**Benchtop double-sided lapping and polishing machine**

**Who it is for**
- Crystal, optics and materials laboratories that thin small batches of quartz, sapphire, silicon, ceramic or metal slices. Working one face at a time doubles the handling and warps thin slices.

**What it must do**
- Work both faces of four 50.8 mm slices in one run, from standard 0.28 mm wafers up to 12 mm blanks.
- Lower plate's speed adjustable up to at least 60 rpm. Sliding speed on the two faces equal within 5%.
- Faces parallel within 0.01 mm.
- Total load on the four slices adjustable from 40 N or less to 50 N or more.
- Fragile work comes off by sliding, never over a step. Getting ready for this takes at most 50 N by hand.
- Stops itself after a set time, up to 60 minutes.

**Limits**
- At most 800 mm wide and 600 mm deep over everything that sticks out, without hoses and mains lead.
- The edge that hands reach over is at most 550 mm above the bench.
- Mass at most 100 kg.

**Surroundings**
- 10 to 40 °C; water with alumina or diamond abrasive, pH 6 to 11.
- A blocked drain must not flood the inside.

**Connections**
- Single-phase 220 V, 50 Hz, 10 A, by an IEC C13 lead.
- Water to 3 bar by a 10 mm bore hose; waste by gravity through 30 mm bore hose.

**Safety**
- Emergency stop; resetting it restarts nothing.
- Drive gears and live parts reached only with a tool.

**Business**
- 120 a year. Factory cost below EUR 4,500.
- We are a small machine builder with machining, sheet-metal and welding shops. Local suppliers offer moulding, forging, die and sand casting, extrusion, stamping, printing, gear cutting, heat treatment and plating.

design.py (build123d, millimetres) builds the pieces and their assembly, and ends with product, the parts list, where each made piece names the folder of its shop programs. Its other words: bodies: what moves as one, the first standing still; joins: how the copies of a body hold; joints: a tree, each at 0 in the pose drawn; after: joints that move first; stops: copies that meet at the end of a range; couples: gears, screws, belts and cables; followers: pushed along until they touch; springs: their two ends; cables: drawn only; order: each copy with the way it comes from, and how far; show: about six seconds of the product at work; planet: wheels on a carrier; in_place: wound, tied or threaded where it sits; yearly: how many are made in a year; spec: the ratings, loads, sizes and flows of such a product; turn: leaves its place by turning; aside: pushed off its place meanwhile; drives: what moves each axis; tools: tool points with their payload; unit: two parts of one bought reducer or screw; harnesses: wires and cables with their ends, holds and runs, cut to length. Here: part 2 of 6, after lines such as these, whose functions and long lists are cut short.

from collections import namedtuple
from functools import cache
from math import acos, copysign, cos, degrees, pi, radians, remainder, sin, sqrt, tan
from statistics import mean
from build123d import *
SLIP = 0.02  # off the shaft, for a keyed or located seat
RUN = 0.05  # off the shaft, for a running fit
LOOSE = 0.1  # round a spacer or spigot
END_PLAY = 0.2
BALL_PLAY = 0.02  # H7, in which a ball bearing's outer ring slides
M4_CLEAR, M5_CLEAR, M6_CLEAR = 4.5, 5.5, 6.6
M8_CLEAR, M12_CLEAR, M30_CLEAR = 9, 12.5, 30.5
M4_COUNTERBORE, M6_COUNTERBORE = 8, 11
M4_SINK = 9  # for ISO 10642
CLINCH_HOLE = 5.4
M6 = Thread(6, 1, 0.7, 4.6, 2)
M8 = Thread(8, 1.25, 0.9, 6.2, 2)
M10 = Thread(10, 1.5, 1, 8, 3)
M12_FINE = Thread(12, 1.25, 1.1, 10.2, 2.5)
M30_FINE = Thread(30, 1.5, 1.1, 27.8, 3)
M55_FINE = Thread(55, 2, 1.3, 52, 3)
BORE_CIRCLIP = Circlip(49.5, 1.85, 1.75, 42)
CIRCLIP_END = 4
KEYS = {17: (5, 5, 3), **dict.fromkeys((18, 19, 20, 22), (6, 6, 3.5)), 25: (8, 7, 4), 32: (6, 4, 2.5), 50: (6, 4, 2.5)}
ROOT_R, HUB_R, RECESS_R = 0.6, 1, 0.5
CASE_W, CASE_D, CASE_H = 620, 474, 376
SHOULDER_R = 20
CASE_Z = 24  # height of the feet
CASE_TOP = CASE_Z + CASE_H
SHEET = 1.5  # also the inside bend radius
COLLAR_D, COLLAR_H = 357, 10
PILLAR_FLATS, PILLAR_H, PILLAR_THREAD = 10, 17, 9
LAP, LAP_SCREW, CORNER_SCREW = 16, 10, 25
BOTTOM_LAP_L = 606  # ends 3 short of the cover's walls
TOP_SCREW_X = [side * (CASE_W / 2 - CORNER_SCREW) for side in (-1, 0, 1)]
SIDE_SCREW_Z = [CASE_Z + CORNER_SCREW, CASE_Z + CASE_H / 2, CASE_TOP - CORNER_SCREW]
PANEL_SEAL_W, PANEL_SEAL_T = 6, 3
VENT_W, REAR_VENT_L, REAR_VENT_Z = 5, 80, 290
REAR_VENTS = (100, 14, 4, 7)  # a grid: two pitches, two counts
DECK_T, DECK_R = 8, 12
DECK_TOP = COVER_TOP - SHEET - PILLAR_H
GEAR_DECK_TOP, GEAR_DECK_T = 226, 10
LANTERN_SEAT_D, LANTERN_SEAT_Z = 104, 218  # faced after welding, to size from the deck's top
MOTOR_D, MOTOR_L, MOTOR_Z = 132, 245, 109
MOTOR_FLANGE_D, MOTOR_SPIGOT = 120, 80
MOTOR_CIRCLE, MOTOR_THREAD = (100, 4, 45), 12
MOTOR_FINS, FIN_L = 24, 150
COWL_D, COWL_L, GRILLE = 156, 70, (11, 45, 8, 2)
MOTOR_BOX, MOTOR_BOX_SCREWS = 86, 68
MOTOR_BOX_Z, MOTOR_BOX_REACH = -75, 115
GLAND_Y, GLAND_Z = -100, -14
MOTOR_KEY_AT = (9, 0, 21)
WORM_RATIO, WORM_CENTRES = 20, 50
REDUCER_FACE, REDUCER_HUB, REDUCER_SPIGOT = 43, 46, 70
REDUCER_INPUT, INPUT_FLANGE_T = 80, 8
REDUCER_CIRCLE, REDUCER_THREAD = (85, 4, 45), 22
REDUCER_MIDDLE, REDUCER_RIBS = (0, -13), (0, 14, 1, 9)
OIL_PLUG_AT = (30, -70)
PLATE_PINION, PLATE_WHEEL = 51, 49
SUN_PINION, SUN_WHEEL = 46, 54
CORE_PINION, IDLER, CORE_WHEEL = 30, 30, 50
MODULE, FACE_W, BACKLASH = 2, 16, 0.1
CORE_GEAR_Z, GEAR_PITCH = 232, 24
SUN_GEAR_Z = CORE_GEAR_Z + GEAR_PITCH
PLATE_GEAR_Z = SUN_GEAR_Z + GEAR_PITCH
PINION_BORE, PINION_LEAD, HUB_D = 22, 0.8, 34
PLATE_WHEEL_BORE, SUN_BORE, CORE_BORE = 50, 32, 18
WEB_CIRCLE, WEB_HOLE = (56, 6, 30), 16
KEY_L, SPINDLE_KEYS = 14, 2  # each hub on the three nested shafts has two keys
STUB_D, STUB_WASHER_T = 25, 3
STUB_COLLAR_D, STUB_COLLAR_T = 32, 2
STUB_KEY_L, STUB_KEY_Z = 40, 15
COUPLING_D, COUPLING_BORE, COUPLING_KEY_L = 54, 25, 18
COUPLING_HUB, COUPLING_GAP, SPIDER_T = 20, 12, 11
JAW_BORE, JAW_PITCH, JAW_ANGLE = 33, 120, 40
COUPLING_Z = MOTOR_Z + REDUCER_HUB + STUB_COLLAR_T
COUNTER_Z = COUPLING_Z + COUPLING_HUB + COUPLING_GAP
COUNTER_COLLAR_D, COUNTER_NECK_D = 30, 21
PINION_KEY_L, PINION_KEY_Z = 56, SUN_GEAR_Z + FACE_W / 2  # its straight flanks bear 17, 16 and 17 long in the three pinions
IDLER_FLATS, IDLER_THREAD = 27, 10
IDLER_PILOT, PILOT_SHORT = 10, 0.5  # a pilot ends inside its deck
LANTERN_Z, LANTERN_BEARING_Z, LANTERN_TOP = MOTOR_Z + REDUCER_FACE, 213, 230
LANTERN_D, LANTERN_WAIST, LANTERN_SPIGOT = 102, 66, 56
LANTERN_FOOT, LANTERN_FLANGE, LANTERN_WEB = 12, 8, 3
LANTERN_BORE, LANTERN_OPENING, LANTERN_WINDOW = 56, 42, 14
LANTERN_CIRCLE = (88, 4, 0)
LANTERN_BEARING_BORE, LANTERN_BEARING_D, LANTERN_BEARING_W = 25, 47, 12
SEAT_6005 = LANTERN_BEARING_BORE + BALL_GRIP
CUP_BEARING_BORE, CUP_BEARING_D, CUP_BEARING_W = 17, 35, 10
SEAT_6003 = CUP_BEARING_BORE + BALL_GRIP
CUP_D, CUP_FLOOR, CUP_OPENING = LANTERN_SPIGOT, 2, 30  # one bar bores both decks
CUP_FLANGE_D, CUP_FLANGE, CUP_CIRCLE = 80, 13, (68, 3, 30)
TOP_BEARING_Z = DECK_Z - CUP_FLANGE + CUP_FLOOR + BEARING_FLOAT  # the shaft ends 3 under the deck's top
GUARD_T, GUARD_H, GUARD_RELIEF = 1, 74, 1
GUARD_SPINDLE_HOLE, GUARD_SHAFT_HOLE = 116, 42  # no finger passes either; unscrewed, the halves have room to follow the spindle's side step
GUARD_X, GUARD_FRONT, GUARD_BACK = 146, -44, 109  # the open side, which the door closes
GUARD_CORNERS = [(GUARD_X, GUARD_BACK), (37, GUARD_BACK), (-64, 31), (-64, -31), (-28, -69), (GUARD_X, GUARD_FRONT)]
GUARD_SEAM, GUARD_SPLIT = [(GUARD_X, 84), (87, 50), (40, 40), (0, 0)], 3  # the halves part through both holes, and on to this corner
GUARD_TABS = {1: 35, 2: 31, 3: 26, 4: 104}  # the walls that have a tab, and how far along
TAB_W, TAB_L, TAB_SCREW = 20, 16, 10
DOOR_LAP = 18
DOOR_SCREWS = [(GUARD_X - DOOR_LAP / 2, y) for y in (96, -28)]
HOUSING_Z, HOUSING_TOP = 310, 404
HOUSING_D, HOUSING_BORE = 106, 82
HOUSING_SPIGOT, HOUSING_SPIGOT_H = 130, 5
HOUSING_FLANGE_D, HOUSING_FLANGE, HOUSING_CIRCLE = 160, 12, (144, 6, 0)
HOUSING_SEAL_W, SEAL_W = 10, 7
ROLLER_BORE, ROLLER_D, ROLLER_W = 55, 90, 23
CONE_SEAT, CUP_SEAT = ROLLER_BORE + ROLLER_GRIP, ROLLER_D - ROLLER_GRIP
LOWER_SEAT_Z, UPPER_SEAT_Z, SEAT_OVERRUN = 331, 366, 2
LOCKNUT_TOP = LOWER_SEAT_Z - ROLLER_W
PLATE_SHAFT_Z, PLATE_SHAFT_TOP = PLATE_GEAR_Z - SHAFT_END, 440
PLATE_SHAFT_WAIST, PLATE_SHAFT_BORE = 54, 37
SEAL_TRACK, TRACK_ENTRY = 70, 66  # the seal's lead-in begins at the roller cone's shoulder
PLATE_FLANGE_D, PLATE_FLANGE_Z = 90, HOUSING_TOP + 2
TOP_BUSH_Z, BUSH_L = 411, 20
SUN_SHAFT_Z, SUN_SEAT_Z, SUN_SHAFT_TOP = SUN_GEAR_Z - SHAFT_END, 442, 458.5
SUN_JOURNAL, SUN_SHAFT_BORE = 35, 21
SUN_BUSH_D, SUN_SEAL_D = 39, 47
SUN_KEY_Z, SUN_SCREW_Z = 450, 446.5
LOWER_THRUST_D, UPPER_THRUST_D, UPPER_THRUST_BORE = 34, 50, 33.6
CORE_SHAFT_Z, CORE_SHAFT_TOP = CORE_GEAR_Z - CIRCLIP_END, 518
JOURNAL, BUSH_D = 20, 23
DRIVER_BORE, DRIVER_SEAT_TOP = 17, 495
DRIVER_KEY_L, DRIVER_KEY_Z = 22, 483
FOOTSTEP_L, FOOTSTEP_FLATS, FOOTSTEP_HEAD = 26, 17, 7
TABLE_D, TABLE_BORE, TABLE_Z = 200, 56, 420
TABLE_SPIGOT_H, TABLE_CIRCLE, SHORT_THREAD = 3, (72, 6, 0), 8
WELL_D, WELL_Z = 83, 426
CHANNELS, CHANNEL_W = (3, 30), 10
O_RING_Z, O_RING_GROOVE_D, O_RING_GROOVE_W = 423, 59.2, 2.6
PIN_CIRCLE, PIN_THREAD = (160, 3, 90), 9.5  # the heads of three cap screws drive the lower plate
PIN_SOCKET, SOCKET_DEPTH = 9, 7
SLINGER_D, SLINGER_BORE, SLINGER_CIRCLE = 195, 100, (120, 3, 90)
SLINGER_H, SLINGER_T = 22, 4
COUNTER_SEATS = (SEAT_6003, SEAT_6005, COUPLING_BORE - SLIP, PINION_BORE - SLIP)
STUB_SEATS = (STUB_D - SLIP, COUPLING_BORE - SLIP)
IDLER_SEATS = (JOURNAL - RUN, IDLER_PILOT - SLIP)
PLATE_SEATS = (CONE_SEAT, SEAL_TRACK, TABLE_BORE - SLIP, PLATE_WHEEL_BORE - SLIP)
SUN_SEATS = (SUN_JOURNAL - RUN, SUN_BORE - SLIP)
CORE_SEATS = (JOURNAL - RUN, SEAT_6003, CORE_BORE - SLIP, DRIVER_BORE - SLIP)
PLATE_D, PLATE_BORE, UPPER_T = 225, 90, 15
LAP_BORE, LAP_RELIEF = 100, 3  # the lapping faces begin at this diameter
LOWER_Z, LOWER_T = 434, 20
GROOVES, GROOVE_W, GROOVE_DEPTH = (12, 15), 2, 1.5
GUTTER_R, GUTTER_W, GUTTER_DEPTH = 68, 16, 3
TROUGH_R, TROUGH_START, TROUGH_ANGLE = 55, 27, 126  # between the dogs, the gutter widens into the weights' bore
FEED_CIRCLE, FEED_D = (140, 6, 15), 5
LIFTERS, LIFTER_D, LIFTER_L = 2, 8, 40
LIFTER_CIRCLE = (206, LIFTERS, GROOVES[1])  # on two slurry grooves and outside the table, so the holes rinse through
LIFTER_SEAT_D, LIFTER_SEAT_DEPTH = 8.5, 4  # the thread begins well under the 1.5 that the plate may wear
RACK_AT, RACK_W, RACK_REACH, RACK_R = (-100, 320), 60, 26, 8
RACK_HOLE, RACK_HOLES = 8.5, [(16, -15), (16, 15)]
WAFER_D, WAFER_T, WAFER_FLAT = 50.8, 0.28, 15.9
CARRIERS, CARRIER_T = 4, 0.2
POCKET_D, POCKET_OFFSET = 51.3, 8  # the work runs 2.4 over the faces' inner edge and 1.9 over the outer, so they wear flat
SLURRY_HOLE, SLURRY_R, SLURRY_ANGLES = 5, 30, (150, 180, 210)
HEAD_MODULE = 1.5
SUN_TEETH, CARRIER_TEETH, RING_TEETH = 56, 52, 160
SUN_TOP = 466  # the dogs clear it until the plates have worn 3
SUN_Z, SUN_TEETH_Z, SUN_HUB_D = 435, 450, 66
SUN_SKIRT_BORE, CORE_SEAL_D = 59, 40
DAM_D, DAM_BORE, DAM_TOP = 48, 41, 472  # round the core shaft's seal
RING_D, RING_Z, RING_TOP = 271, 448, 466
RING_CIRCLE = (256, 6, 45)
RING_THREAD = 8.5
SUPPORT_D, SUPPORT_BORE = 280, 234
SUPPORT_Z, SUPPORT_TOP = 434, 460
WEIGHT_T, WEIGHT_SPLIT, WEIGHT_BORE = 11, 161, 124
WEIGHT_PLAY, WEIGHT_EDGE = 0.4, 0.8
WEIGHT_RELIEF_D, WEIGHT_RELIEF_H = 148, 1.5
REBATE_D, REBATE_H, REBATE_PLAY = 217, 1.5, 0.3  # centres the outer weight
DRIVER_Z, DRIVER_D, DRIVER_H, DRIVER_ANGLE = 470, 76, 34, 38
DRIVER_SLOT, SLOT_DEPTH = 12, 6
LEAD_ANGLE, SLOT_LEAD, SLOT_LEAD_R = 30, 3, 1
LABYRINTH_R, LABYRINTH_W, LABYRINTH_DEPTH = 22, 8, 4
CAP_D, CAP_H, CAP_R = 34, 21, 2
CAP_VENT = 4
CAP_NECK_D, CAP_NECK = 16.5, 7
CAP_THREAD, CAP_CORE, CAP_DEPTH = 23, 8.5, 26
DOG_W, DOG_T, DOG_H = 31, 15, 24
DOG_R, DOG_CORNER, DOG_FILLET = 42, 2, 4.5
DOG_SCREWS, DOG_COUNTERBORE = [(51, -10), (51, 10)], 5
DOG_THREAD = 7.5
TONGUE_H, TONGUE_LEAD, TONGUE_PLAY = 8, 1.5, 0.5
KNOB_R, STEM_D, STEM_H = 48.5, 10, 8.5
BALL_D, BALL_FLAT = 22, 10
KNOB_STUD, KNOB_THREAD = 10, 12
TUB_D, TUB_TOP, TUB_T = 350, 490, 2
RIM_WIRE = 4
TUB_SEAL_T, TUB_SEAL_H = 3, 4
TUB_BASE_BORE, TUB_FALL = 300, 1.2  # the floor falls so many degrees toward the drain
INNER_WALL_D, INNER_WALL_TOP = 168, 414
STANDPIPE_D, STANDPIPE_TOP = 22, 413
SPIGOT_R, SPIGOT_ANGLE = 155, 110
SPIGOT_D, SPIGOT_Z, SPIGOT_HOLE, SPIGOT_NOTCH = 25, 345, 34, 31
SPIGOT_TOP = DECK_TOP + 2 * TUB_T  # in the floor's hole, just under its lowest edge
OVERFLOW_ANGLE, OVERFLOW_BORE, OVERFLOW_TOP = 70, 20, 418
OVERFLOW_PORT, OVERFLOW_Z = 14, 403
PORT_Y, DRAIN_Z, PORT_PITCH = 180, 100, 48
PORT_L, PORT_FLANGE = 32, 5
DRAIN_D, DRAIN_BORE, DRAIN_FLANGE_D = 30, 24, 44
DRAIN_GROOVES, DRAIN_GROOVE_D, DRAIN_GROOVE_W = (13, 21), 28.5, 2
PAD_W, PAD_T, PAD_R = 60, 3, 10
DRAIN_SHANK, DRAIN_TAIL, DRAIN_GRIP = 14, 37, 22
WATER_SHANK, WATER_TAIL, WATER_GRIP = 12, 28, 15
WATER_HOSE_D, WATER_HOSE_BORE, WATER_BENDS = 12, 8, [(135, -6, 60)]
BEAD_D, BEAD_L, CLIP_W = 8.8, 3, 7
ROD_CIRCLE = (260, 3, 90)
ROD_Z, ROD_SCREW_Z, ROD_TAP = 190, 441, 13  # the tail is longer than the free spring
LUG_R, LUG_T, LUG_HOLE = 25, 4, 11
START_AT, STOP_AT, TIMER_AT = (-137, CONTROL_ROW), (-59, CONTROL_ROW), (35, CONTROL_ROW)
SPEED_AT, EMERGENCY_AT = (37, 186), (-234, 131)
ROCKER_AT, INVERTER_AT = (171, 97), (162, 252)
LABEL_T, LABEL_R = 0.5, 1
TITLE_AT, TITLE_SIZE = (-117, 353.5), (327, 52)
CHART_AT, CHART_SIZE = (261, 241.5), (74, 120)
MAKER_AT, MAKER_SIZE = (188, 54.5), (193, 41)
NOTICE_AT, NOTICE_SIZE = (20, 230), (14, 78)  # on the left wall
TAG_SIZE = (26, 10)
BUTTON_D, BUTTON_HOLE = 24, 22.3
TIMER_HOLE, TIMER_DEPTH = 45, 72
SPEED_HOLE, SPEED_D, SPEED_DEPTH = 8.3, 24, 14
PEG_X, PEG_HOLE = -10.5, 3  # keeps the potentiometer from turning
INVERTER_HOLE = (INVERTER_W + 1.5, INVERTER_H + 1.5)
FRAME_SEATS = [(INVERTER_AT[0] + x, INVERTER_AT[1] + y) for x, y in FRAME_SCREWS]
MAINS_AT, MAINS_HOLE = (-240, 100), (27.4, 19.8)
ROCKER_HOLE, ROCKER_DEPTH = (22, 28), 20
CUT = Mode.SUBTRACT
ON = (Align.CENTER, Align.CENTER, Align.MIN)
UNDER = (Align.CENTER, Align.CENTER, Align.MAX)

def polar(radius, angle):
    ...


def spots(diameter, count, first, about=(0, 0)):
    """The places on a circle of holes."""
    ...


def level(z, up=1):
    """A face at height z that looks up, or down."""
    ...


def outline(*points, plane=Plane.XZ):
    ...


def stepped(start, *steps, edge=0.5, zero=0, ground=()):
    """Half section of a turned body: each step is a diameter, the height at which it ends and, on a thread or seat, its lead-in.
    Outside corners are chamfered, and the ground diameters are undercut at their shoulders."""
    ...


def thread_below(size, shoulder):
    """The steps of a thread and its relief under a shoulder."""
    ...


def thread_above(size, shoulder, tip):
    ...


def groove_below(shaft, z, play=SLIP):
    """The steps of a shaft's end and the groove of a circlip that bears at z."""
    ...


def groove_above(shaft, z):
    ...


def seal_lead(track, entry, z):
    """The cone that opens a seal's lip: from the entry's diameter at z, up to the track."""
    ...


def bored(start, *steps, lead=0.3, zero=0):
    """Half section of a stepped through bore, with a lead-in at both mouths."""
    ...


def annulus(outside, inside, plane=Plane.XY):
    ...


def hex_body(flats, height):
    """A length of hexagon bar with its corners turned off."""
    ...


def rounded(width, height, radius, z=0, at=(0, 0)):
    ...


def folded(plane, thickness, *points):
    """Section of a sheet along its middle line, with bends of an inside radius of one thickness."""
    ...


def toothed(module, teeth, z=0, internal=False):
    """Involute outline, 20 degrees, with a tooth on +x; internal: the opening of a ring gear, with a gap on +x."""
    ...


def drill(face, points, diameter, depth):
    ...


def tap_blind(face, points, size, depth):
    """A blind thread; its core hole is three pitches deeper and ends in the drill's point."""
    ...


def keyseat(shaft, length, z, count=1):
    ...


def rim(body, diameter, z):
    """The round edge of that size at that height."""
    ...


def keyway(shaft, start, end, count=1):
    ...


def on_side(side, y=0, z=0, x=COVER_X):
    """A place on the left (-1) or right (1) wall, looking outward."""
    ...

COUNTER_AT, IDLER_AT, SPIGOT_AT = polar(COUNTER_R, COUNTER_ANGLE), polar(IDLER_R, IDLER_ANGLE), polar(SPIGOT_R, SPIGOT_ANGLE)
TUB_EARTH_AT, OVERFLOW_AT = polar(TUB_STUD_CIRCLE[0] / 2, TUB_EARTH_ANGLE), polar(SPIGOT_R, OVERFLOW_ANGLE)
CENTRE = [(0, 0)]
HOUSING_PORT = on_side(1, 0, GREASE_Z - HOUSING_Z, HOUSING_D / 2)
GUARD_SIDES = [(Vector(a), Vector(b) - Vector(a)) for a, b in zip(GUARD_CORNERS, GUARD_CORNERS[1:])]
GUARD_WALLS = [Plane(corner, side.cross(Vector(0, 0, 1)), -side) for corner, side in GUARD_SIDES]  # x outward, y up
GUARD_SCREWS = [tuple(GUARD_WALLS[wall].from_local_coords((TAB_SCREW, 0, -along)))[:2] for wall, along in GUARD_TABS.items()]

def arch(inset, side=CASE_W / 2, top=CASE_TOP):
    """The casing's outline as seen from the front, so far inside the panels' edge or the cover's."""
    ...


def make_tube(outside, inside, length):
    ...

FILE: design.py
def make_port_pad():
    with BuildPart() as pad:
        extrude(rounded(PAD_W + PORT_PITCH, PAD_W, PAD_R, at=(PORT_PITCH / 2, 0)), PAD_T)
        drill(level(PAD_T), CENTRE, M30_CLEAR, PAD_T)
        drill(level(PAD_T), [(PORT_PITCH, 0)], M12_CLEAR, PAD_T)
    return pad.part


def make_bulkhead_pad():
    with BuildPart() as pad:
        extrude(rounded(PAD_W, PAD_W, PAD_R), PAD_T)
        drill(level(PAD_T), CENTRE, M12_CLEAR, PAD_T)
    return pad.part


def make_cover_pillar():
    with BuildPart() as pillar:
        add(hex_body(PILLAR_FLATS, PILLAR_H))
        revolve(stepped(-DECK_T, *thread_below(M6, 0), edge=0))
        tap_blind(level(PILLAR_H), CENTRE, 4, PILLAR_THREAD)
    return pillar.part


def flange_section(plane):
    """A panel's bend and lap: x runs outward from where the bend begins, y toward the panel's face."""
    with BuildSketch(plane) as sketch:
        with Locations((0, -2 * SHEET)):
            Circle(2 * SHEET)
            Circle(SHEET, mode=CUT)
            Rectangle(2 * SHEET, 2 * SHEET, align=Align.MIN, mode=Mode.INTERSECT)
        with Locations((SHEET, -LAP)):
            Rectangle(SHEET, LAP - 2 * SHEET, align=Align.MIN)
    return sketch.sketch


@cache
def panel_tray():
    """The face, at z = 0, and its four laps."""
    bend = 2 * SHEET
    side_l = CASE_H - SHOULDER_R - bend
    side_middle = CASE_Z + bend + side_l / 2
    laps = [((CASE_W / 2 - bend, side_middle), 0, side_l), ((bend - CASE_W / 2, side_middle), 180, side_l),
            ((0, CASE_TOP - bend), 90, CASE_W - 2 * SHOULDER_R), ((0, CASE_Z + bend), 270, BOTTOM_LAP_L)]
    with BuildPart() as tray:
        with BuildSketch() as face:
            with Locations((0, CASE_Z + CASE_H / 2)):
                Rectangle(CASE_W - 2 * bend, CASE_H - 2 * bend)
            fillet(face.vertices().group_by(Axis.Y)[-1], SHOULDER_R - bend)
        extrude(amount=-SHEET)
        for middle, outward, length in laps:
            extrude(flange_section(Plane(middle, polar(1, outward), polar(1, outward - 90))), length / 2, both=True)
        drill(Plane.ZX.offset(CASE_TOP), [(-LAP_SCREW, x) for x in TOP_SCREW_X], M5_CLEAR, SHEET)  # wide holes, as the M4 screws lie across bends
        drill(Plane.YZ.offset(CASE_W / 2), [(z, -LAP_SCREW) for z in SIDE_SCREW_Z], M5_CLEAR, CASE_W)
    return tray.part


def make_front_panel():
    with BuildPart() as panel:
        add(panel_tray())
        drill(level(0), [START_AT, STOP_AT, EMERGENCY_AT], BUTTON_HOLE, SHEET)
        drill(level(0), [SPEED_AT], SPEED_HOLE, SHEET)
        drill(Pos(PEG_X, 0), [SPEED_AT], PEG_HOLE, SHEET)
        drill(level(0), FRAME_SEATS, CLINCH_HOLE, SHEET)
        with BuildSketch():
            for at, size in ((TIMER_AT, (TIMER_HOLE, TIMER_HOLE)), (ROCKER_AT, ROCKER_HOLE), (INVERTER_AT, INVERTER_HOLE)):
                with Locations(at):
                    Rectangle(*size)
        extrude(amount=-SHEET, mode=CUT)
    return panel.part


def make_rear_panel():
    with BuildPart() as panel:
        add(panel_tray())
        with BuildSketch():  # mains inlet and vents
            with Locations(MAINS_AT):
                Rectangle(*MAINS_HOLE)
            with Locations((0, REAR_VENT_Z)), GridLocations(*REAR_VENTS):
                SlotOverall(REAR_VENT_L, VENT_W)
        extrude(amount=-SHEET, mode=CUT)
    return panel.part


def make_panel_corner():
    """Welded in between a panel's top and side laps, and dressed flush."""
    with BuildPart() as corner:
        revolve(flange_section(Plane((SHOULDER_R - 2 * SHEET, 0), (1, 0), (0, -1))), Axis.Z, 90)
    return corner.part


def make_panel_seal():  # a foam strip inside the panel's bend, which the cover's edge squeezes by a third
    with BuildPart() as seal:
        extrude(arch(SHEET), -PANEL_SEAL_T)
        fillet(seal.edges().group_by(Axis.Y)[0].sort_by(Axis.Z)[1:], SHEET)
        extrude(arch(SHEET + PANEL_SEAL_W), -PANEL_SEAL_T, mode=CUT)
        split(bisect_by=Plane.XY.offset(CASE_Z + PANEL_SEAL_W))
    return seal.part


def make_screw_cap():
    with BuildPart() as cap:
        revolve(outline((0, 0), (10, 0), (10, 2), (8, 3.2), (0, 3.2)))
        drill(level(0, -1), CENTRE, 7.6, 2.3)
    return cap.part


def make_label(width, height):
    with BuildPart() as label:
        extrude(rounded(width, height, LABEL_R), LABEL_T)
    return label.part


def make_title_plate():
    return make_label(*TITLE_SIZE)


def make_chart_plate():
    return make_label(*CHART_SIZE)


def make_maker_plate():
    return make_label(*MAKER_SIZE)


def make_notice_plate():
    return make_label(*NOTICE_SIZE)


def make_legend_tag():
    return make_label(*TAG_SIZE)


# ================================================================ gear train
def make_gear(teeth, bore, hub=0, web_holes=0, keys=1):
    with BuildPart() as gear:
        extrude(toothed(MODULE, teeth), FACE_W)
        if hub:
            revolve(stepped(0, (HUB_D, FACE_W + hub)))
            fillet(rim(gear, HUB_D, FACE_W), HUB_R)
        revolve(bored(0, (bore, FACE_W + hub), lead=PINION_LEAD if bore == PINION_BORE else 0.3), mode=CUT)
        if bore in KEYS:
            keyway(bore, 0, FACE_W + hub, keys)
        if web_holes:
            drill(level(FACE_W), spots(*WEB_CIRCLE), web_holes, FACE_W)
    return gear.part


def make_plate_pinion():
    return make_gear(PLATE_PINION, PINION_BORE, GEAR_PITCH - FACE_W, web_holes=WEB_HOLE)


def make_sun_pinion():
    return make_gear(SUN_PINION, PINION_BORE, web_holes=WEB_HOLE)


def make_core_pinion():
    return make_gear(CORE_PINION, PINION_BORE, GEAR_PITCH - FACE_W)


def make_plate_wheel():
    return make_gear(PLATE_WHEEL, PLATE_WHEEL_BORE, keys=SPINDLE_KEYS)


def make_sun_wheel():
    return make_gear(SUN_WHEEL, SUN_BORE, keys=SPINDLE_KEYS)


def make_core_wheel():
    return make_gear(CORE_WHEEL, CORE_BORE, web_holes=WEB_HOLE, keys=SPINDLE_KEYS)


def make_idler_gear():
    return make_gear(IDLER, BUSH_D)


def guard_half(walls, seam, door_screw):
    """Keeps hands, wires and drips from the gears, and their grease from the rest. The halves go on from the sides, round the finished gear train."""
    t, top, sheet = GUARD_T, level(GUARD_H), Plane.XY.offset(GUARD_H - GUARD_T)
    down = [(0, GUARD_H - t / 2), (1.5 * t, GUARD_H - t / 2)]
    with BuildPart() as guard:
        extrude(outline(*GUARD_CORNERS[walls.start:walls.stop + 1], *seam, plane=sheet), t)
        with BuildSketch(sheet):
            with BuildLine():
                Polyline(*GUARD_SEAM, GUARD_CORNERS[GUARD_SPLIT])
            trace(line_width=GUARD_RELIEF)
        extrude(amount=t, both=True, mode=CUT)
        for wall in walls:
            half = GUARD_SIDES[wall][1].length / 2
            extrude(folded(GUARD_WALLS[wall].offset(-half), t, *down, (1.5 * t, 2 * t)), half - GUARD_RELIEF, both=True)
            if wall in GUARD_TABS:
                extrude(folded(GUARD_WALLS[wall].offset(-GUARD_TABS[wall]), t, *down, (1.5 * t, t / 2), (TAB_L, t / 2)), TAB_W / 2, both=True)
        drill(top, CENTRE, GUARD_SPINDLE_HOLE, t)
        drill(top, [COUNTER_AT], GUARD_SHAFT_HOLE, t)
        drill(top, [door_screw], CLINCH_HOLE, t)
        drill(level(t), GUARD_SCREWS, M5_CLEAR, t)
    return guard.part


def make_gear_guard():
    return guard_half(range(GUARD_SPLIT), GUARD_SEAM[::-1], DOOR_SCREWS[0])


def make_guard_front():
    return guard_half(range(GUARD_SPLIT, len(GUARD_WALLS)), GUARD_SEAM, DOOR_SCREWS[1])


def make_guard_door():
    t, across = GUARD_T, Plane((GUARD_X, (GUARD_FRONT + GUARD_BACK) / 2, 0), (1, 0, 0), (0, -1, 0))
    with BuildPart() as door:
        extrude(folded(across, t, (-DOOR_LAP, GUARD_H + t / 2), (1.5 * t, GUARD_H + t / 2), (1.5 * t, t)), (GUARD_BACK - GUARD_FRONT) / 2 + 2 * t, both=True)
        drill(level(GUARD_H + t), DOOR_SCREWS, M4_CLEAR, t)
    return door.part


def make_idler_stud():
    collar = CORE_GEAR_Z - GEAR_DECK_TOP
    clip = collar + FACE_W + END_PLAY
    with BuildPart() as stud:
        revolve(stepped(-GEAR_DECK_T - IDLER_THREAD, *thread_below(M8, PILOT_SHORT - GEAR_DECK_T), (IDLER_PILOT - SLIP, 0, 0.5), (IDLER_FLATS - 1, collar),
                        (JOURNAL - RUN, clip), *groove_above(JOURNAL, clip), ground=IDLER_SEATS))
        add(hex_body(IDLER_FLATS, collar))
    return stud.part


def make_countershaft():
    pinion_clip, top_clip = PLATE_GEAR_Z + FACE_W, TOP_BEARING_Z + CUP_BEARING_W
    with BuildPart() as shaft:
        revolve(stepped(COUNTER_Z, *groove_below(COUPLING_BORE, LANTERN_BEARING_Z), (SEAT_6005, LANTERN_BEARING_Z + LANTERN_BEARING_W),
                        (COUNTER_COLLAR_D, CORE_GEAR_Z), (PINION_BORE - SLIP, pinion_clip), *groove_above(PINION_BORE, pinion_clip), (COUNTER_NECK_D, TOP_BEARING_Z),
                        (SEAT_6003, top_clip), *groove_above(CUP_BEARING_BORE, top_clip), zero=COUNTER_Z, ground=COUNTER_SEATS))
        keyseat(COUPLING_BORE, 2 * COUPLING_KEY_L, 0)  # runs out at the end
        keyseat(PINION_BORE, PINION_KEY_L, PINION_KEY_Z - COUNTER_Z)
    return shaft.part


def make_bearing_cup():
    height = CUP_FLANGE + DECK_T - PILOT_SHORT
    with BuildPart() as cup:
        revolve(stepped(0, (CUP_FLANGE_D, CUP_FLANGE), (CUP_D - SLIP, height)))
        revolve(bored(0, (CUP_OPENING, CUP_FLOOR), (CUP_BEARING_D + BALL_PLAY, height)), mode=CUT)  # bearing 6003
        drill(level(CUP_FLANGE), spots(*CUP_CIRCLE), M5_CLEAR, CUP_FLANGE)
    return cup.part


def make_lantern():
    seat, groove = LANTERN_BEARING_D + BALL_PLAY, LANTERN_BEARING_Z + LANTERN_BEARING_W
    with BuildPart() as lantern:
        revolve(stepped(LANTERN_Z, (LANTERN_D, LANTERN_Z + LANTERN_FOOT), (LANTERN_WAIST, LANTERN_SEAT_Z - LANTERN_FLANGE), (LANTERN_D, LANTERN_SEAT_Z),
                        (LANTERN_SPIGOT - SLIP, LANTERN_TOP), zero=LANTERN_Z))
        revolve(bored(LANTERN_Z, (REDUCER_SPIGOT, MOTOR_Z + REDUCER_HUB), (LANTERN_BORE, LANTERN_BEARING_Z - LANTERN_WEB), (LANTERN_OPENING, LANTERN_BEARING_Z),
                      (seat, groove), (BORE_CIRCLIP.groove, groove + BORE_CIRCLIP.width), (seat, LANTERN_TOP), zero=LANTERN_Z),
                mode=CUT)  # a size 50 reducer's spigot below; bearing 6005 and circlip DIN 472 above
        drill(level(LANTERN_FOOT), spots(*REDUCER_CIRCLE), M8_CLEAR, LANTERN_FOOT)
        drill(level(LANTERN_SEAT_Z - LANTERN_Z), spots(*LANTERN_CIRCLE), M6_CLEAR, LANTERN_FLANGE)
        drill(on_side(1, 0, COUNTER_Z + COUPLING_HUB / 2 - LANTERN_Z, LANTERN_D / 2), CENTRE, LANTERN_WINDOW, LANTERN_D / 2)  # a key reaches the coupling's set screw
    return lantern.part


def make_stub_shaft():
    clip, collar = -REDUCER_HUB - STUB_WASHER_T, COUPLING_Z - MOTOR_Z
    with BuildPart() as shaft:
        revolve(stepped(clip - CIRCLIP_END, *groove_below(STUB_D, clip), (STUB_D - SLIP, REDUCER_HUB), (STUB_COLLAR_D, collar),
                        (COUPLING_BORE - SLIP, collar + COUPLING_HUB), ground=STUB_SEATS))
        keyseat(STUB_D, STUB_KEY_L, STUB_KEY_Z)
        keyseat(COUPLING_BORE, 2 * COUPLING_KEY_L, collar + COUPLING_HUB)  # runs out at the end
    return shaft.part


def make_stub_washer():
    return make_tube(STUB_COLLAR_D, STUB_D + LOOSE, STUB_WASHER_T)


def sector(inside, outside, middle, angle, z):
    with BuildSketch(Plane.XY.offset(z)) as sketch:
        add(annulus(outside, inside))
        Polygon((0, 0), polar(outside, middle - angle / 2), polar(outside, middle + angle / 2), align=None, mode=Mode.INTERSECT)
    return sketch.sketch


def make_coupling_hub():
    with BuildPart() as hub:
        Cylinder(COUPLING_D / 2, COUPLING_HUB, align=ON)
        revolve(bored(0, (COUPLING_BORE, COUPLING_HUB), lead=0.5), mode=CUT)
        for middle in range(JAW_PITCH // 4, 360, JAW_PITCH):
            extrude(sector(JAW_BORE, COUPLING_D, middle, JAW_ANGLE, COUPLING_HUB), COUPLING_GAP - 1)
        keyway(COUPLING_BORE, 0, COUPLING_HUB)
        drill(Plane.YZ.offset(COUPLING_D / 2), [(0, COUPLING_HUB / 2)], 5, COUPLING_D / 2)
    return hub.part


def make_coupling_spider():
    with BuildPart() as spider:
        Cylinder((JAW_BORE - 1) / 2, SPIDER_T, align=ON)
        for middle in range(0, 360, JAW_PITCH // 2):
            extrude(sector(COUPLING_BORE, COUPLING_D - 1, middle, JAW_PITCH / 2 - JAW_ANGLE, 0), SPIDER_T)
    return spider.part


WORM_PLACE = Pos(-REDUCER_INPUT, -WORM_CENTRES) * Rot(0, 90, 0)  # the motor flange on the reducer


def make_reducer_case():
    with BuildPart() as case:
        extrude(rounded(116, 142, 14, at=REDUCER_MIDDLE), 28, both=True)
        with Locations(REDUCER_MIDDLE), GridLocations(*REDUCER_RIBS):
            Box(96, 3, 68)
        Cylinder(50, 2 * REDUCER_FACE)
        Cylinder(REDUCER_SPIGOT / 2 - SLIP, 2 * REDUCER_HUB - 1)
        with Locations(OIL_PLUG_AT):
            Cylinder(9, 35, align=ON)
            add(hex_body(13, 41))
        with Locations(WORM_PLACE):
            Cylinder(33, 142, align=ON)
            Cylinder(MOTOR_FLANGE_D / 2, INPUT_FLANGE_T, align=ON)  # IEC 80 B14
            Cylinder(MOTOR_SPIGOT / 2, 3.5, align=ON, mode=CUT)
        revolve(WORM_PLACE * stepped(0, (28.1, 19.9), (34.1, 132), edge=0), Axis(WORM_PLACE), mode=CUT)
        drill(WORM_PLACE * level(INPUT_FLANGE_T), spots(*MOTOR_CIRCLE), M6_CLEAR, INPUT_FLANGE_T)
        Cylinder(20 + RUN, 2 * REDUCER_HUB, mode=CUT)
        Cylinder(41, 22.2, mode=CUT)
        drill(level(REDUCER_FACE), spots(*REDUCER_CIRCLE), 8, REDUCER_THREAD)
    return case.part


def make_reducer_wheel():
    with BuildPart() as wheel:
        revolve(stepped(-REDUCER_HUB, (40, -11), (76, 11), (40, REDUCER_HUB)))
        revolve(bored(-REDUCER_HUB, (STUB_D, REDUCER_HUB), lead=0.5), mode=CUT)
        keyway(STUB_D, -REDUCER_HUB, REDUCER_HUB)
    return wheel.part


def make_reducer_worm():
    with BuildPart() as worm:
        revolve(stepped(4, (28, 20), (34, 50), (22, 110), (34, 131.9)))
        Cylinder(9.5, 42, align=ON, mode=CUT)
        keyway(19, 0, 42)
    return worm.part


def make_motor_case():
    lid = Plane.XZ.offset(MOTOR_BOX_REACH)
    with BuildPart() as case:
        revolve(stepped(-MOTOR_L, (COWL_D, COWL_L - MOTOR_L), (MOTOR_D, -12), (MOTOR_FLANGE_D, 0), edge=0))
        fillet(rim(case, COWL_D, -MOTOR_L), 14)
        chamfer(rim(case, MOTOR_D, -12), 4)
        Cylinder(MOTOR_SPIGOT / 2 - SLIP, 3, align=ON)  # IEC 80 B14
        with Locations(level(COWL_L - MOTOR_L)), PolarLocations(MOTOR_D / 2 + 4, MOTOR_FINS):
            Box(14, 2.5, FIN_L, align=ON)
        with BuildSketch(lid):  # terminal box
            with Locations((0, MOTOR_BOX_Z)):
                RectangleRounded(MOTOR_BOX, MOTOR_BOX, 8)
        extrude(amount=-54)
        with BuildSketch(lid.offset(-5)):  # the gasket's seam under its lid
            with Locations((0, MOTOR_BOX_Z)):
                Rectangle(MOTOR_BOX, MOTOR_BOX)
                RectangleRounded(MOTOR_BOX - 2, MOTOR_BOX - 2, 7, mode=CUT)
        extrude(amount=1, mode=CUT)
        with Locations(lid), Locations((0, MOTOR_BOX_Z)), GridLocations(MOTOR_BOX_SCREWS, MOTOR_BOX_SCREWS, 2, 2):
            Cylinder(4, 2.5, align=ON)
        with Locations((0, GLAND_Y, GLAND_Z)):  # cable gland M16
            Cylinder(8, 20, align=UNDER)
            add(Rot(180, 0, 0) * hex_body(19, 9))
        with Locations(level(-MOTOR_L)), GridLocations(*GRILLE):
            Box(7, 40, 4, mode=CUT)
        drill(level(3), CENTRE, 20 + 2 * RUN, 203)
        drill(level(0), spots(*MOTOR_CIRCLE), 6, MOTOR_THREAD)
    return case.part


def make_motor_shaft():
    with BuildPart() as shaft:
        revolve(stepped(-199.9, (20, 0), (19 - SLIP, 40)))
        with Locations(MOTOR_KEY_AT):  # comes with its key
            Box(6, 6, 32)
    return shaft.part


# ================================================================ spindle
def make_spindle_housing():
    flange = DECK_TOP + HOUSING_FLANGE
    with BuildPart() as housing:
        revolve(stepped(HOUSING_Z, (HOUSING_D, DECK_TOP - HOUSING_SPIGOT_H), (HOUSING_SPIGOT - SLIP, DECK_TOP, 0.5), (HOUSING_FLANGE_D, flange), (HOUSING_D, HOUSING_TOP),
                        edge=1, zero=HOUSING_Z))
        revolve(bored(HOUSING_Z, (CUP_SEAT, LOWER_SEAT_Z), (HOUSING_BORE, UPPER_SEAT_Z), (CUP_SEAT, HOUSING_TOP), lead=1, zero=HOUSING_Z), mode=CUT)  # taper rollers 32011
        drill(level(flange - HOUSING_Z), spots(*HOUSING_CIRCLE), M6_CLEAR, HOUSING_FLANGE)
        drill(HOUSING_PORT, CENTRE, 6, HOUSING_D / 4)  # grease goes in between the bearings
    return housing.part


def make_plate_shaft():
    foot = PLATE_SHAFT_Z
    with BuildPart() as shaft:
        revolve(stepped(foot, *groove_below(PLATE_WHEEL_BORE, PLATE_GEAR_Z), (PLATE_WHEEL_BORE - SLIP, PLATE_GEAR_Z + FACE_W), *thread_below(M55_FINE, LOCKNUT_TOP + M55_FINE.width),
                        (CONE_SEAT, LOWER_SEAT_Z + SEAT_OVERRUN, 0.5), (PLATE_SHAFT_WAIST, UPPER_SEAT_Z - SEAT_OVERRUN), (CONE_SEAT, UPPER_SEAT_Z + ROLLER_W, 0.5),
                        (SEAL_TRACK, PLATE_FLANGE_Z), (PLATE_FLANGE_D, TABLE_Z), (TABLE_BORE - SLIP, PLATE_SHAFT_TOP, 1), zero=foot, ground=PLATE_SEATS))
        seal_lead(SEAL_TRACK, TRACK_ENTRY, UPPER_SEAT_Z + ROLLER_W - foot)
        revolve(bored(foot, (SUN_BUSH_D, foot + BUSH_L), (PLATE_SHAFT_BORE, TOP_BUSH_Z), (SUN_BUSH_D, PLATE_SHAFT_TOP - SEAL_W), (SUN_SEAL_D, PLATE_SHAFT_TOP), lead=0.5, zero=foot), mode=CUT)
        fillet(rim(shaft, SUN_SEAL_D, PLATE_SHAFT_TOP - SEAL_W - foot), RECESS_R)
        keyseat(PLATE_WHEEL_BORE, KEY_L, PLATE_GEAR_Z + FACE_W / 2 - foot, SPINDLE_KEYS)
        tap_blind(level(TABLE_Z - foot), spots(*TABLE_CIRCLE), 5, SHORT_THREAD)
    return shaft.part


def make_sun_shaft():
    foot, seat, journal = SUN_SHAFT_Z, SUN_BORE - SLIP, SUN_GEAR_Z + FACE_W
    with BuildPart() as shaft:
        revolve(stepped(foot, *groove_below(SUN_BORE, SUN_GEAR_Z), (seat, journal, 0), zero=foot))
        revolve(stepped(journal, (SUN_JOURNAL - RUN, SUN_SEAT_Z, 0.5), (seat, SUN_SHAFT_TOP), zero=foot, ground=SUN_SEATS))
        seal_lead(SUN_JOURNAL - RUN, seat, journal - foot)
        revolve(bored(foot, (BUSH_D, foot + BUSH_L), (SUN_SHAFT_BORE, SUN_SHAFT_TOP - BUSH_L), (BUSH_D, SUN_SHAFT_TOP), lead=0.5, zero=foot), mode=CUT)
        keyseat(SUN_BORE, KEY_L, SUN_GEAR_Z + FACE_W / 2 - foot, SPINDLE_KEYS)
        keyseat(SUN_BORE, KEY_L, SUN_KEY_Z - foot, SPINDLE_KEYS)
    return shaft.part


def make_core_shaft():  # only the sun shaft's two bushes centre it
    foot = CORE_SHAFT_Z
    with BuildPart() as shaft:
        revolve(stepped(foot, *groove_below(CORE_BORE, CORE_GEAR_Z), (CORE_BORE - SLIP, CORE_GEAR_Z + FACE_W), (JOURNAL - RUN, DRIVER_Z, 0.3),
                        (DRIVER_BORE - SLIP, DRIVER_SEAT_TOP), *thread_above(M10, DRIVER_SEAT_TOP, CORE_SHAFT_TOP), zero=foot, ground=CORE_SEATS))
        keyseat(CORE_BORE, 2 * (CIRCLIP_END + KEY_L), 0, SPINDLE_KEYS)  # run out at the end
        keyseat(DRIVER_BORE, DRIVER_KEY_L, DRIVER_KEY_Z - foot, SPINDLE_KEYS)
    return shaft.part


def make_footstep_screw():  # run up until the shafts have no end play, backed off a sixth of a turn for 0.2, and locked
    with BuildPart() as screw:
        add(hex_body(FOOTSTEP_FLATS, FOOTSTEP_HEAD))
        revolve(stepped(FOOTSTEP_HEAD, *thread_above(M12_FINE, FOOTSTEP_HEAD, FOOTSTEP_HEAD + FOOTSTEP_L), edge=0))
    return screw.part


def make_lower_thrust_washer():
    return make_tube(LOWER_THRUST_D, JOURNAL + LOOSE, SUN_SHAFT_Z - CORE_GEAR_Z - FACE_W)


def make_upper_thrust_washer():
    return make_tube(UPPER_THRUST_D, UPPER_THRUST_BORE, PLATE_SHAFT_Z - SUN_GEAR_Z - FACE_W - END_PLAY)


def make_plate_table():
    face, groove = LOWER_Z - TABLE_Z, O_RING_Z - O_RING_GROOVE_W / 2
    with BuildPart() as table:
        revolve(stepped(0, (TABLE_D, face), (PLATE_BORE - LOOSE, face + TABLE_SPIGOT_H)))
        revolve(bored(TABLE_Z, (TABLE_BORE, groove), (O_RING_GROOVE_D, groove + O_RING_GROOVE_W), (TABLE_BORE, WELL_Z), (WELL_D, LOWER_Z + TABLE_SPIGOT_H), zero=TABLE_Z), mode=CUT)
        with Locations(level(WELL_Z - TABLE_Z)), PolarLocations(TABLE_D / 4, *CHANNELS):  # channels drain the well under the plate
            Box(TABLE_D / 2 + CHANNEL_W, CHANNEL_W, face, align=ON, mode=CUT)
        drill(level(face), spots(*TABLE_CIRCLE), M5_CLEAR, face)
        tap_blind(level(face), spots(*PIN_CIRCLE), 5, PIN_THREAD)
        tap_blind(level(0, -1), spots(*SLINGER_CIRCLE), 4, SHORT_THREAD)
    return table.part


def make_slinger():
    with BuildPart() as slinger:
        revolve(stepped(-SLINGER_H, (SLINGER_D, 0)))
        revolve(bored(-SLINGER_H, (SLINGER_D - 2 * SLINGER_T, -SLINGER_T), (SLINGER_BORE, 0)), mode=CUT)
        drill(level(0), spots(*SLINGER_CIRCLE), M4_CLEAR, SLINGER_T)
    return slinger.part


# ================================================================ lapping head
def slurry_grooves(z):
    with Locations(level(z)), PolarLocations((PLATE_D + PLATE_BORE) / 4, *GROOVES):
        Box((PLATE_D - PLATE_BORE) / 2 + 4, GROOVE_W, 2 * GROOVE_DEPTH, mode=CUT)

def make_lower_plate():
    with BuildPart() as plate:
        revolve(stepped(0, (PLATE_D, LOWER_T)))
        revolve(bored(0, (PLATE_BORE, LOWER_T - LAP_RELIEF), (LAP_BORE, LOWER_T), lead=0.5), mode=CUT)
        slurry_grooves(LOWER_T)
        drill(level(0, -1), spots(*PIN_CIRCLE), PIN_SOCKET, SOCKET_DEPTH)
        drill(level(LOWER_T), spots(*LIFTER_CIRCLE), M6.d, LOWER_T)  # tapped for the lifters
        drill(level(LOWER_T), spots(*LIFTER_CIRCLE), LIFTER_SEAT_D, LIFTER_SEAT_DEPTH)
    return plate.part


def studded(diameter, length):
    """A stem with an M6 stud at each end."""
    with BuildPart() as stem:
        revolve(stepped(-KNOB_STUD, *thread_below(M6, 0), (diameter, length), *thread_above(M6, length, length + KNOB_STUD)))
    return stem.part


def make_plate_lifter():  # screwed down on its shoulder, it gives the lower plate a fixed knob like the upper plate's
    return studded(LIFTER_D, LIFTER_L)


def make_lifter_rack():  # the lifters hang in it by their knobs
    with BuildPart() as rack:
        with BuildSketch() as plan:
            Rectangle(RACK_REACH, RACK_W, align=(Align.MIN, Align.CENTER))
            fillet(plan.vertices().group_by(Axis.X)[-1], RACK_R)
        extrude(amount=LUG_T)
        drill(level(LUG_T), RACK_HOLES, RACK_HOLE, LUG_T)
    return rack.part


def make_upper_plate():
    trough = CenterArc((0, 0), TROUGH_R, TROUGH_START, TROUGH_ANGLE)
    with BuildPart() as plate:
        revolve(stepped(0, (PLATE_D, UPPER_T - REBATE_H), (REBATE_D - REBATE_PLAY, UPPER_T), edge=0.3))
        revolve(bored(0, (LAP_BORE, LAP_RELIEF), (PLATE_BORE, UPPER_T), lead=0.5), mode=CUT)
        slurry_grooves(0)
        with BuildSketch(level(UPPER_T)):  # two open troughs, dammed against the bore, and a gutter feed slurry down to every second groove
            add(annulus(2 * GUTTER_R + GUTTER_W, 2 * GUTTER_R - GUTTER_W))
            with PolarLocations(0, 2):
                SlotArc(trough, GUTTER_W)
        extrude(amount=-GUTTER_DEPTH, mode=CUT)
        drill(level(UPPER_T), spots(*FEED_CIRCLE), FEED_D, UPPER_T)
        tap_blind(level(UPPER_T), [(side * x, y) for side in (-1, 1) for x, y in DOG_SCREWS], 4, DOG_THREAD)
    return plate.part


def make_outer_weight():
    lip = END_PLAY - REBATE_H
    with BuildPart() as weight:
        revolve(stepped(lip, (PLATE_D, WEIGHT_T), edge=WEIGHT_EDGE))
        revolve(bored(lip, (REBATE_D, 0), (WEIGHT_SPLIT, WEIGHT_T)), mode=CUT)
    return weight.part


def make_inner_weight():
    with BuildPart() as weight:
        revolve(stepped(0, (WEIGHT_SPLIT - WEIGHT_PLAY, WEIGHT_T), edge=WEIGHT_EDGE))
        revolve(bored(0, (WEIGHT_RELIEF_D, WEIGHT_RELIEF_H), (WEIGHT_BORE, WEIGHT_T), lead=0.5), mode=CUT)  # slurry runs under it into the gutter
    return weight.part


def make_sun_gear():
    with BuildPart() as sun:
        extrude(toothed(HEAD_MODULE, SUN_TEETH, SUN_TEETH_Z - SUN_Z), SUN_TOP - SUN_TEETH_Z)
        revolve(stepped(SUN_Z, (SUN_HUB_D, SUN_TOP), (DAM_D, DAM_TOP), zero=SUN_Z))  # the hub skirts the seal below, and a dam keeps slurry from its own
        fillet(rim(sun, SUN_HUB_D, SUN_TEETH_Z - SUN_Z) + rim(sun, DAM_D, SUN_TOP - SUN_Z), HUB_R)
        revolve(bored(SUN_Z, (SUN_SKIRT_BORE, SUN_SEAT_Z), (SUN_BORE, SUN_TOP - SEAL_W), (CORE_SEAL_D, SUN_TOP), (DAM_BORE, DAM_TOP), zero=SUN_Z), mode=CUT)
        revolve(bored(SUN_SEAT_Z, (SUN_BORE, SUN_TOP - SEAL_W), zero=SUN_Z), mode=CUT)  # lead-ins of the seat
        fillet(rim(sun, SUN_SKIRT_BORE, SUN_SEAT_Z - SUN_Z) + rim(sun, CORE_SEAL_D, SUN_TOP - SEAL_W - SUN_Z), RECESS_R)
        keyway(SUN_BORE, 0, SUN_TOP - SUN_Z, SPINDLE_KEYS)
        drill(Plane.YZ.offset(SUN_HUB_D / 2), [(0, SUN_SCREW_Z - SUN_Z)], 5, SUN_HUB_D / 2)
    return sun.part


def make_carrier():
    with BuildPart() as carrier:
        extrude(toothed(HEAD_MODULE, CARRIER_TEETH), CARRIER_T)
        drill(level(CARRIER_T), [(POCKET_OFFSET, 0)], POCKET_D, CARRIER_T)  # wafer pocket 50.8
        drill(level(CARRIER_T), [polar(SLURRY_R, angle) for angle in SLURRY_ANGLES], SLURRY_HOLE, CARRIER_T)  # slurry passes to the lower plate
    return carrier.part


def make_wafer():
    with BuildPart() as wafer:
        Cylinder(WAFER_D / 2, WAFER_T, align=ON)
        split(bisect_by=Plane.YZ.offset(-sqrt(WAFER_D**2 - WAFER_FLAT**2) / 2))
    return wafer.part


def make_ring_gear():
    height = RING_TOP - RING_Z
    with BuildPart() as ring:
        revolve(stepped(0, (RING_D - LOOSE, height)))
        with Locations(level(height)), Locations(*spots(*RING_CIRCLE)):
            CounterSinkHole(M4_CLEAR / 2, M4_SINK / 2, counter_sink_angle=90)
        extrude(toothed(HEAD_MODULE, RING_TEETH, internal=True), height, mode=CUT)
    return ring.part


def make_ring_support():
    floor = RING_Z - SUPPORT_Z
    with BuildPart() as support:
        revolve(stepped(0, (SUPPORT_D, SUPPORT_TOP - SUPPORT_Z)))
        revolve(bored(0, (SUPPORT_BORE, floor), (RING_D, SUPPORT_TOP - SUPPORT_Z), lead=0.5), mode=CUT)
        tap_blind(level(floor), spots(*RING_CIRCLE), 4, RING_THREAD)
        drill(level(floor), spots(*ROD_CIRCLE), M6_CLEAR, floor)
        drill(level(floor), spots(*ROD_CIRCLE), M6_COUNTERBORE, RING_Z - ROD_SCREW_Z)
    return support.part


def driver_blank():
    with BuildPart() as blank:
        revolve(stepped(0, (DRIVER_D, DRIVER_H), edge=1.5))
        revolve(bored(0, (DRIVER_BORE, DRIVER_H)), mode=CUT)
    return blank.part


def make_driver():
    flare = SLOT_LEAD / tan(radians(LEAD_ANGLE))
    with BuildPart() as driver:
        add(driver_blank())
        extrude(annulus(2 * LABYRINTH_R + LABYRINTH_W, 2 * LABYRINTH_R - LABYRINTH_W), LABYRINTH_DEPTH, mode=CUT)  # roofs the sun gear's dam
        keyway(DRIVER_BORE, 0, DRIVER_H, SPINDLE_KEYS)
        with PolarLocations(DRIVER_D / 2, 2):
            Box(2 * SLOT_DEPTH, DRIVER_SLOT, DRIVER_H, align=ON, mode=CUT)
        for mouth in spots(DRIVER_D, 2, 0):  # flared, to catch the dogs from 4.5 aside
            extrude(rounded(2 * SLOT_DEPTH, DRIVER_SLOT, SLOT_LEAD_R, DRIVER_H - flare, mouth), flare, taper=-LEAD_ANGLE, mode=CUT)
    return driver.part


def make_driver_cap():  # a nylon hand nut that keeps the driver down; the keys carry the torque
    with BuildPart() as cap:
        Cylinder(CAP_D / 2, CAP_H, align=ON)
        fillet(rim(cap, CAP_D, CAP_H), CAP_R)
        Cylinder(CAP_NECK_D / 2, CAP_NECK, align=UNDER)  # reaches into the driver, for two diameters of thread
        drill(level(-CAP_NECK, -1), CENTRE, M10.d, CAP_THREAD)
        drill(level(-CAP_NECK, -1), CENTRE, CAP_CORE, CAP_DEPTH)
        drill(level(CAP_H), CENTRE, CAP_VENT, CAP_H)
    return cap.part


def dog_outline():
    with BuildSketch() as plan:
        with Locations((DOG_R + DOG_T / 2, 0)):
            RectangleRounded(DOG_T, DOG_W, DOG_CORNER)
        with Locations((DRIVER_D / 2 - SLOT_DEPTH + TONGUE_PLAY, 0)):  # the tongue slides in the driver's slot
            RectangleRounded(DOG_T, DRIVER_SLOT - END_PLAY, DOG_CORNER, align=(Align.MIN, Align.CENTER))
        fillet(plan.vertices().sort_by_distance((DOG_R, 0, 0))[:2], DOG_FILLET)
    return plan.sketch


def make_drive_dog():
    with BuildPart() as dog:
        extrude(dog_outline(), DOG_H)
        sole = dog.faces().sort_by(Axis.Z)[0]
        chamfer(sole.edges(), TONGUE_LEAD, TONGUE_LEAD / tan(radians(LEAD_ANGLE)), reference=sole)  # leads the tongue in
        with Locations((DOG_R, 0, TONGUE_H)):  # a low tongue lets the plate tilt without wedging
            Box(DOG_T, DOG_W, DOG_H, align=(Align.MAX, Align.CENTER, Align.MIN), mode=CUT)
        drill(level(DOG_H), DOG_SCREWS, M4_CLEAR, DOG_H)
        drill(level(DOG_H), DOG_SCREWS, M4_COUNTERBORE, DOG_COUNTERBORE)
        tap_blind(level(DOG_H), [(KNOB_R, 0)], 6, KNOB_THREAD)
    return dog.part


def make_knob_stem():
    return studded(STEM_D, STEM_H)


def make_ball_knob():
    with BuildPart() as knob:
        with Locations((0, 0, BALL_FLAT)):
            Sphere(BALL_D / 2)
        split(bisect_by=Plane.XY)
        drill(level(0, -1), CENTRE, 6, KNOB_THREAD)
    return knob.part


# ================================================================ tub and water
def make_tub_wall():
    return make_tube(TUB_D, TUB_D - 2 * TUB_T, TUB_TOP - RIM_WIRE - DECK_TOP - TUB_T)


def make_tub_rim():  # wire on the wall's edge, where the hands reach over
    with BuildPart() as hoop:
        Torus((TUB_D - TUB_T) / 2, RIM_WIRE / 2)
    return hoop.part


def make_tub_base():  # a level ring under the wall, which carries the studs
    with BuildPart() as base:
        with BuildSketch():
            add(annulus(TUB_D, TUB_BASE_BORE))
            for angle in (SPIGOT_ANGLE, OVERFLOW_ANGLE):  # notches for the two pipes and their welds
                with PolarLocations(SPIGOT_R / 2, 1, angle):
                    SlotCenterToCenter(SPIGOT_R, SPIGOT_NOTCH, mode=CUT)
        extrude(amount=TUB_T)
    return base.part


def make_tub_floor():  # welded in on the slant
    with BuildPart() as floor:
        extrude(annulus(TUB_D - 2 * (TUB_T + LOOSE), INNER_WALL_D + 2 * LOOSE), TUB_T)
        drill(level(TUB_T), spots(*ROD_CIRCLE), STANDPIPE_D + 2 * LOOSE, TUB_T)
        drill(level(TUB_T), [SPIGOT_AT, OVERFLOW_AT], SPIGOT_D + 2 * LOOSE, TUB_T)
    return floor.part


def make_tub_inner_wall():
    return make_tube(INNER_WALL_D, INNER_WALL_D - 2 * TUB_T, INNER_WALL_TOP - DECK_TOP - TUB_T)


def make_standpipe():
    return make_tube(STANDPIPE_D, STANDPIPE_D - 2 * TUB_T, STANDPIPE_TOP - DECK_TOP)


def make_drain_spigot():
    return make_tube(SPIGOT_D, SPIGOT_D - 2 * TUB_T, SPIGOT_TOP - SPIGOT_Z)


def make_overflow_pipe():  # closed above against splashes; its ports pass 5 l/min before the standpipes flood
    ports = OVERFLOW_Z - SPIGOT_Z
    with BuildPart() as pipe:
        revolve(stepped(SPIGOT_Z, (SPIGOT_D, OVERFLOW_TOP), edge=1, zero=SPIGOT_Z))
        drill(level(0, -1), CENTRE, OVERFLOW_BORE, ports + OVERFLOW_BORE / 2)
        drill(on_side(1, 0, ports, SPIGOT_D / 2), CENTRE, OVERFLOW_PORT, SPIGOT_D)
    return pipe.part


def make_tub_seal():  # a foam strip in the collar, which the tub squeezes by a third
    bore = COLLAR_D - 2 * SHEET
    return make_tube(bore, bore - 2 * TUB_SEAL_T, TUB_SEAL_H)


def make_drain_stub():
    grooves = [step for z in DRAIN_GROOVES for step in ((DRAIN_D, z), (DRAIN_GROOVE_D, z + DRAIN_GROOVE_W))]  # takes a 30 bore hose
    with BuildPart() as stub:
        revolve(stepped(-DRAIN_TAIL, (SPIGOT_D, -DRAIN_SHANK, 1), *thread_below(M30_FINE, 0), (DRAIN_FLANGE_D, PORT_FLANGE), *grooves, (DRAIN_D, PORT_L)))
        revolve(bored(-DRAIN_TAIL, (SPIGOT_D - 2 * TUB_T, PORT_FLANGE), (DRAIN_BORE, PORT_L)), mode=CUT)
    return stub.part


def hose_tail():
    """The M12 shank of a wall fitting, and its beaded tail for the 8 bore hose."""
    return stepped(-WATER_TAIL, (BEAD_D, BEAD_L - WATER_TAIL, 1), (WATER_HOSE_BORE, -WATER_SHANK), *thread_below(M12_FINE, 0), edge=0)
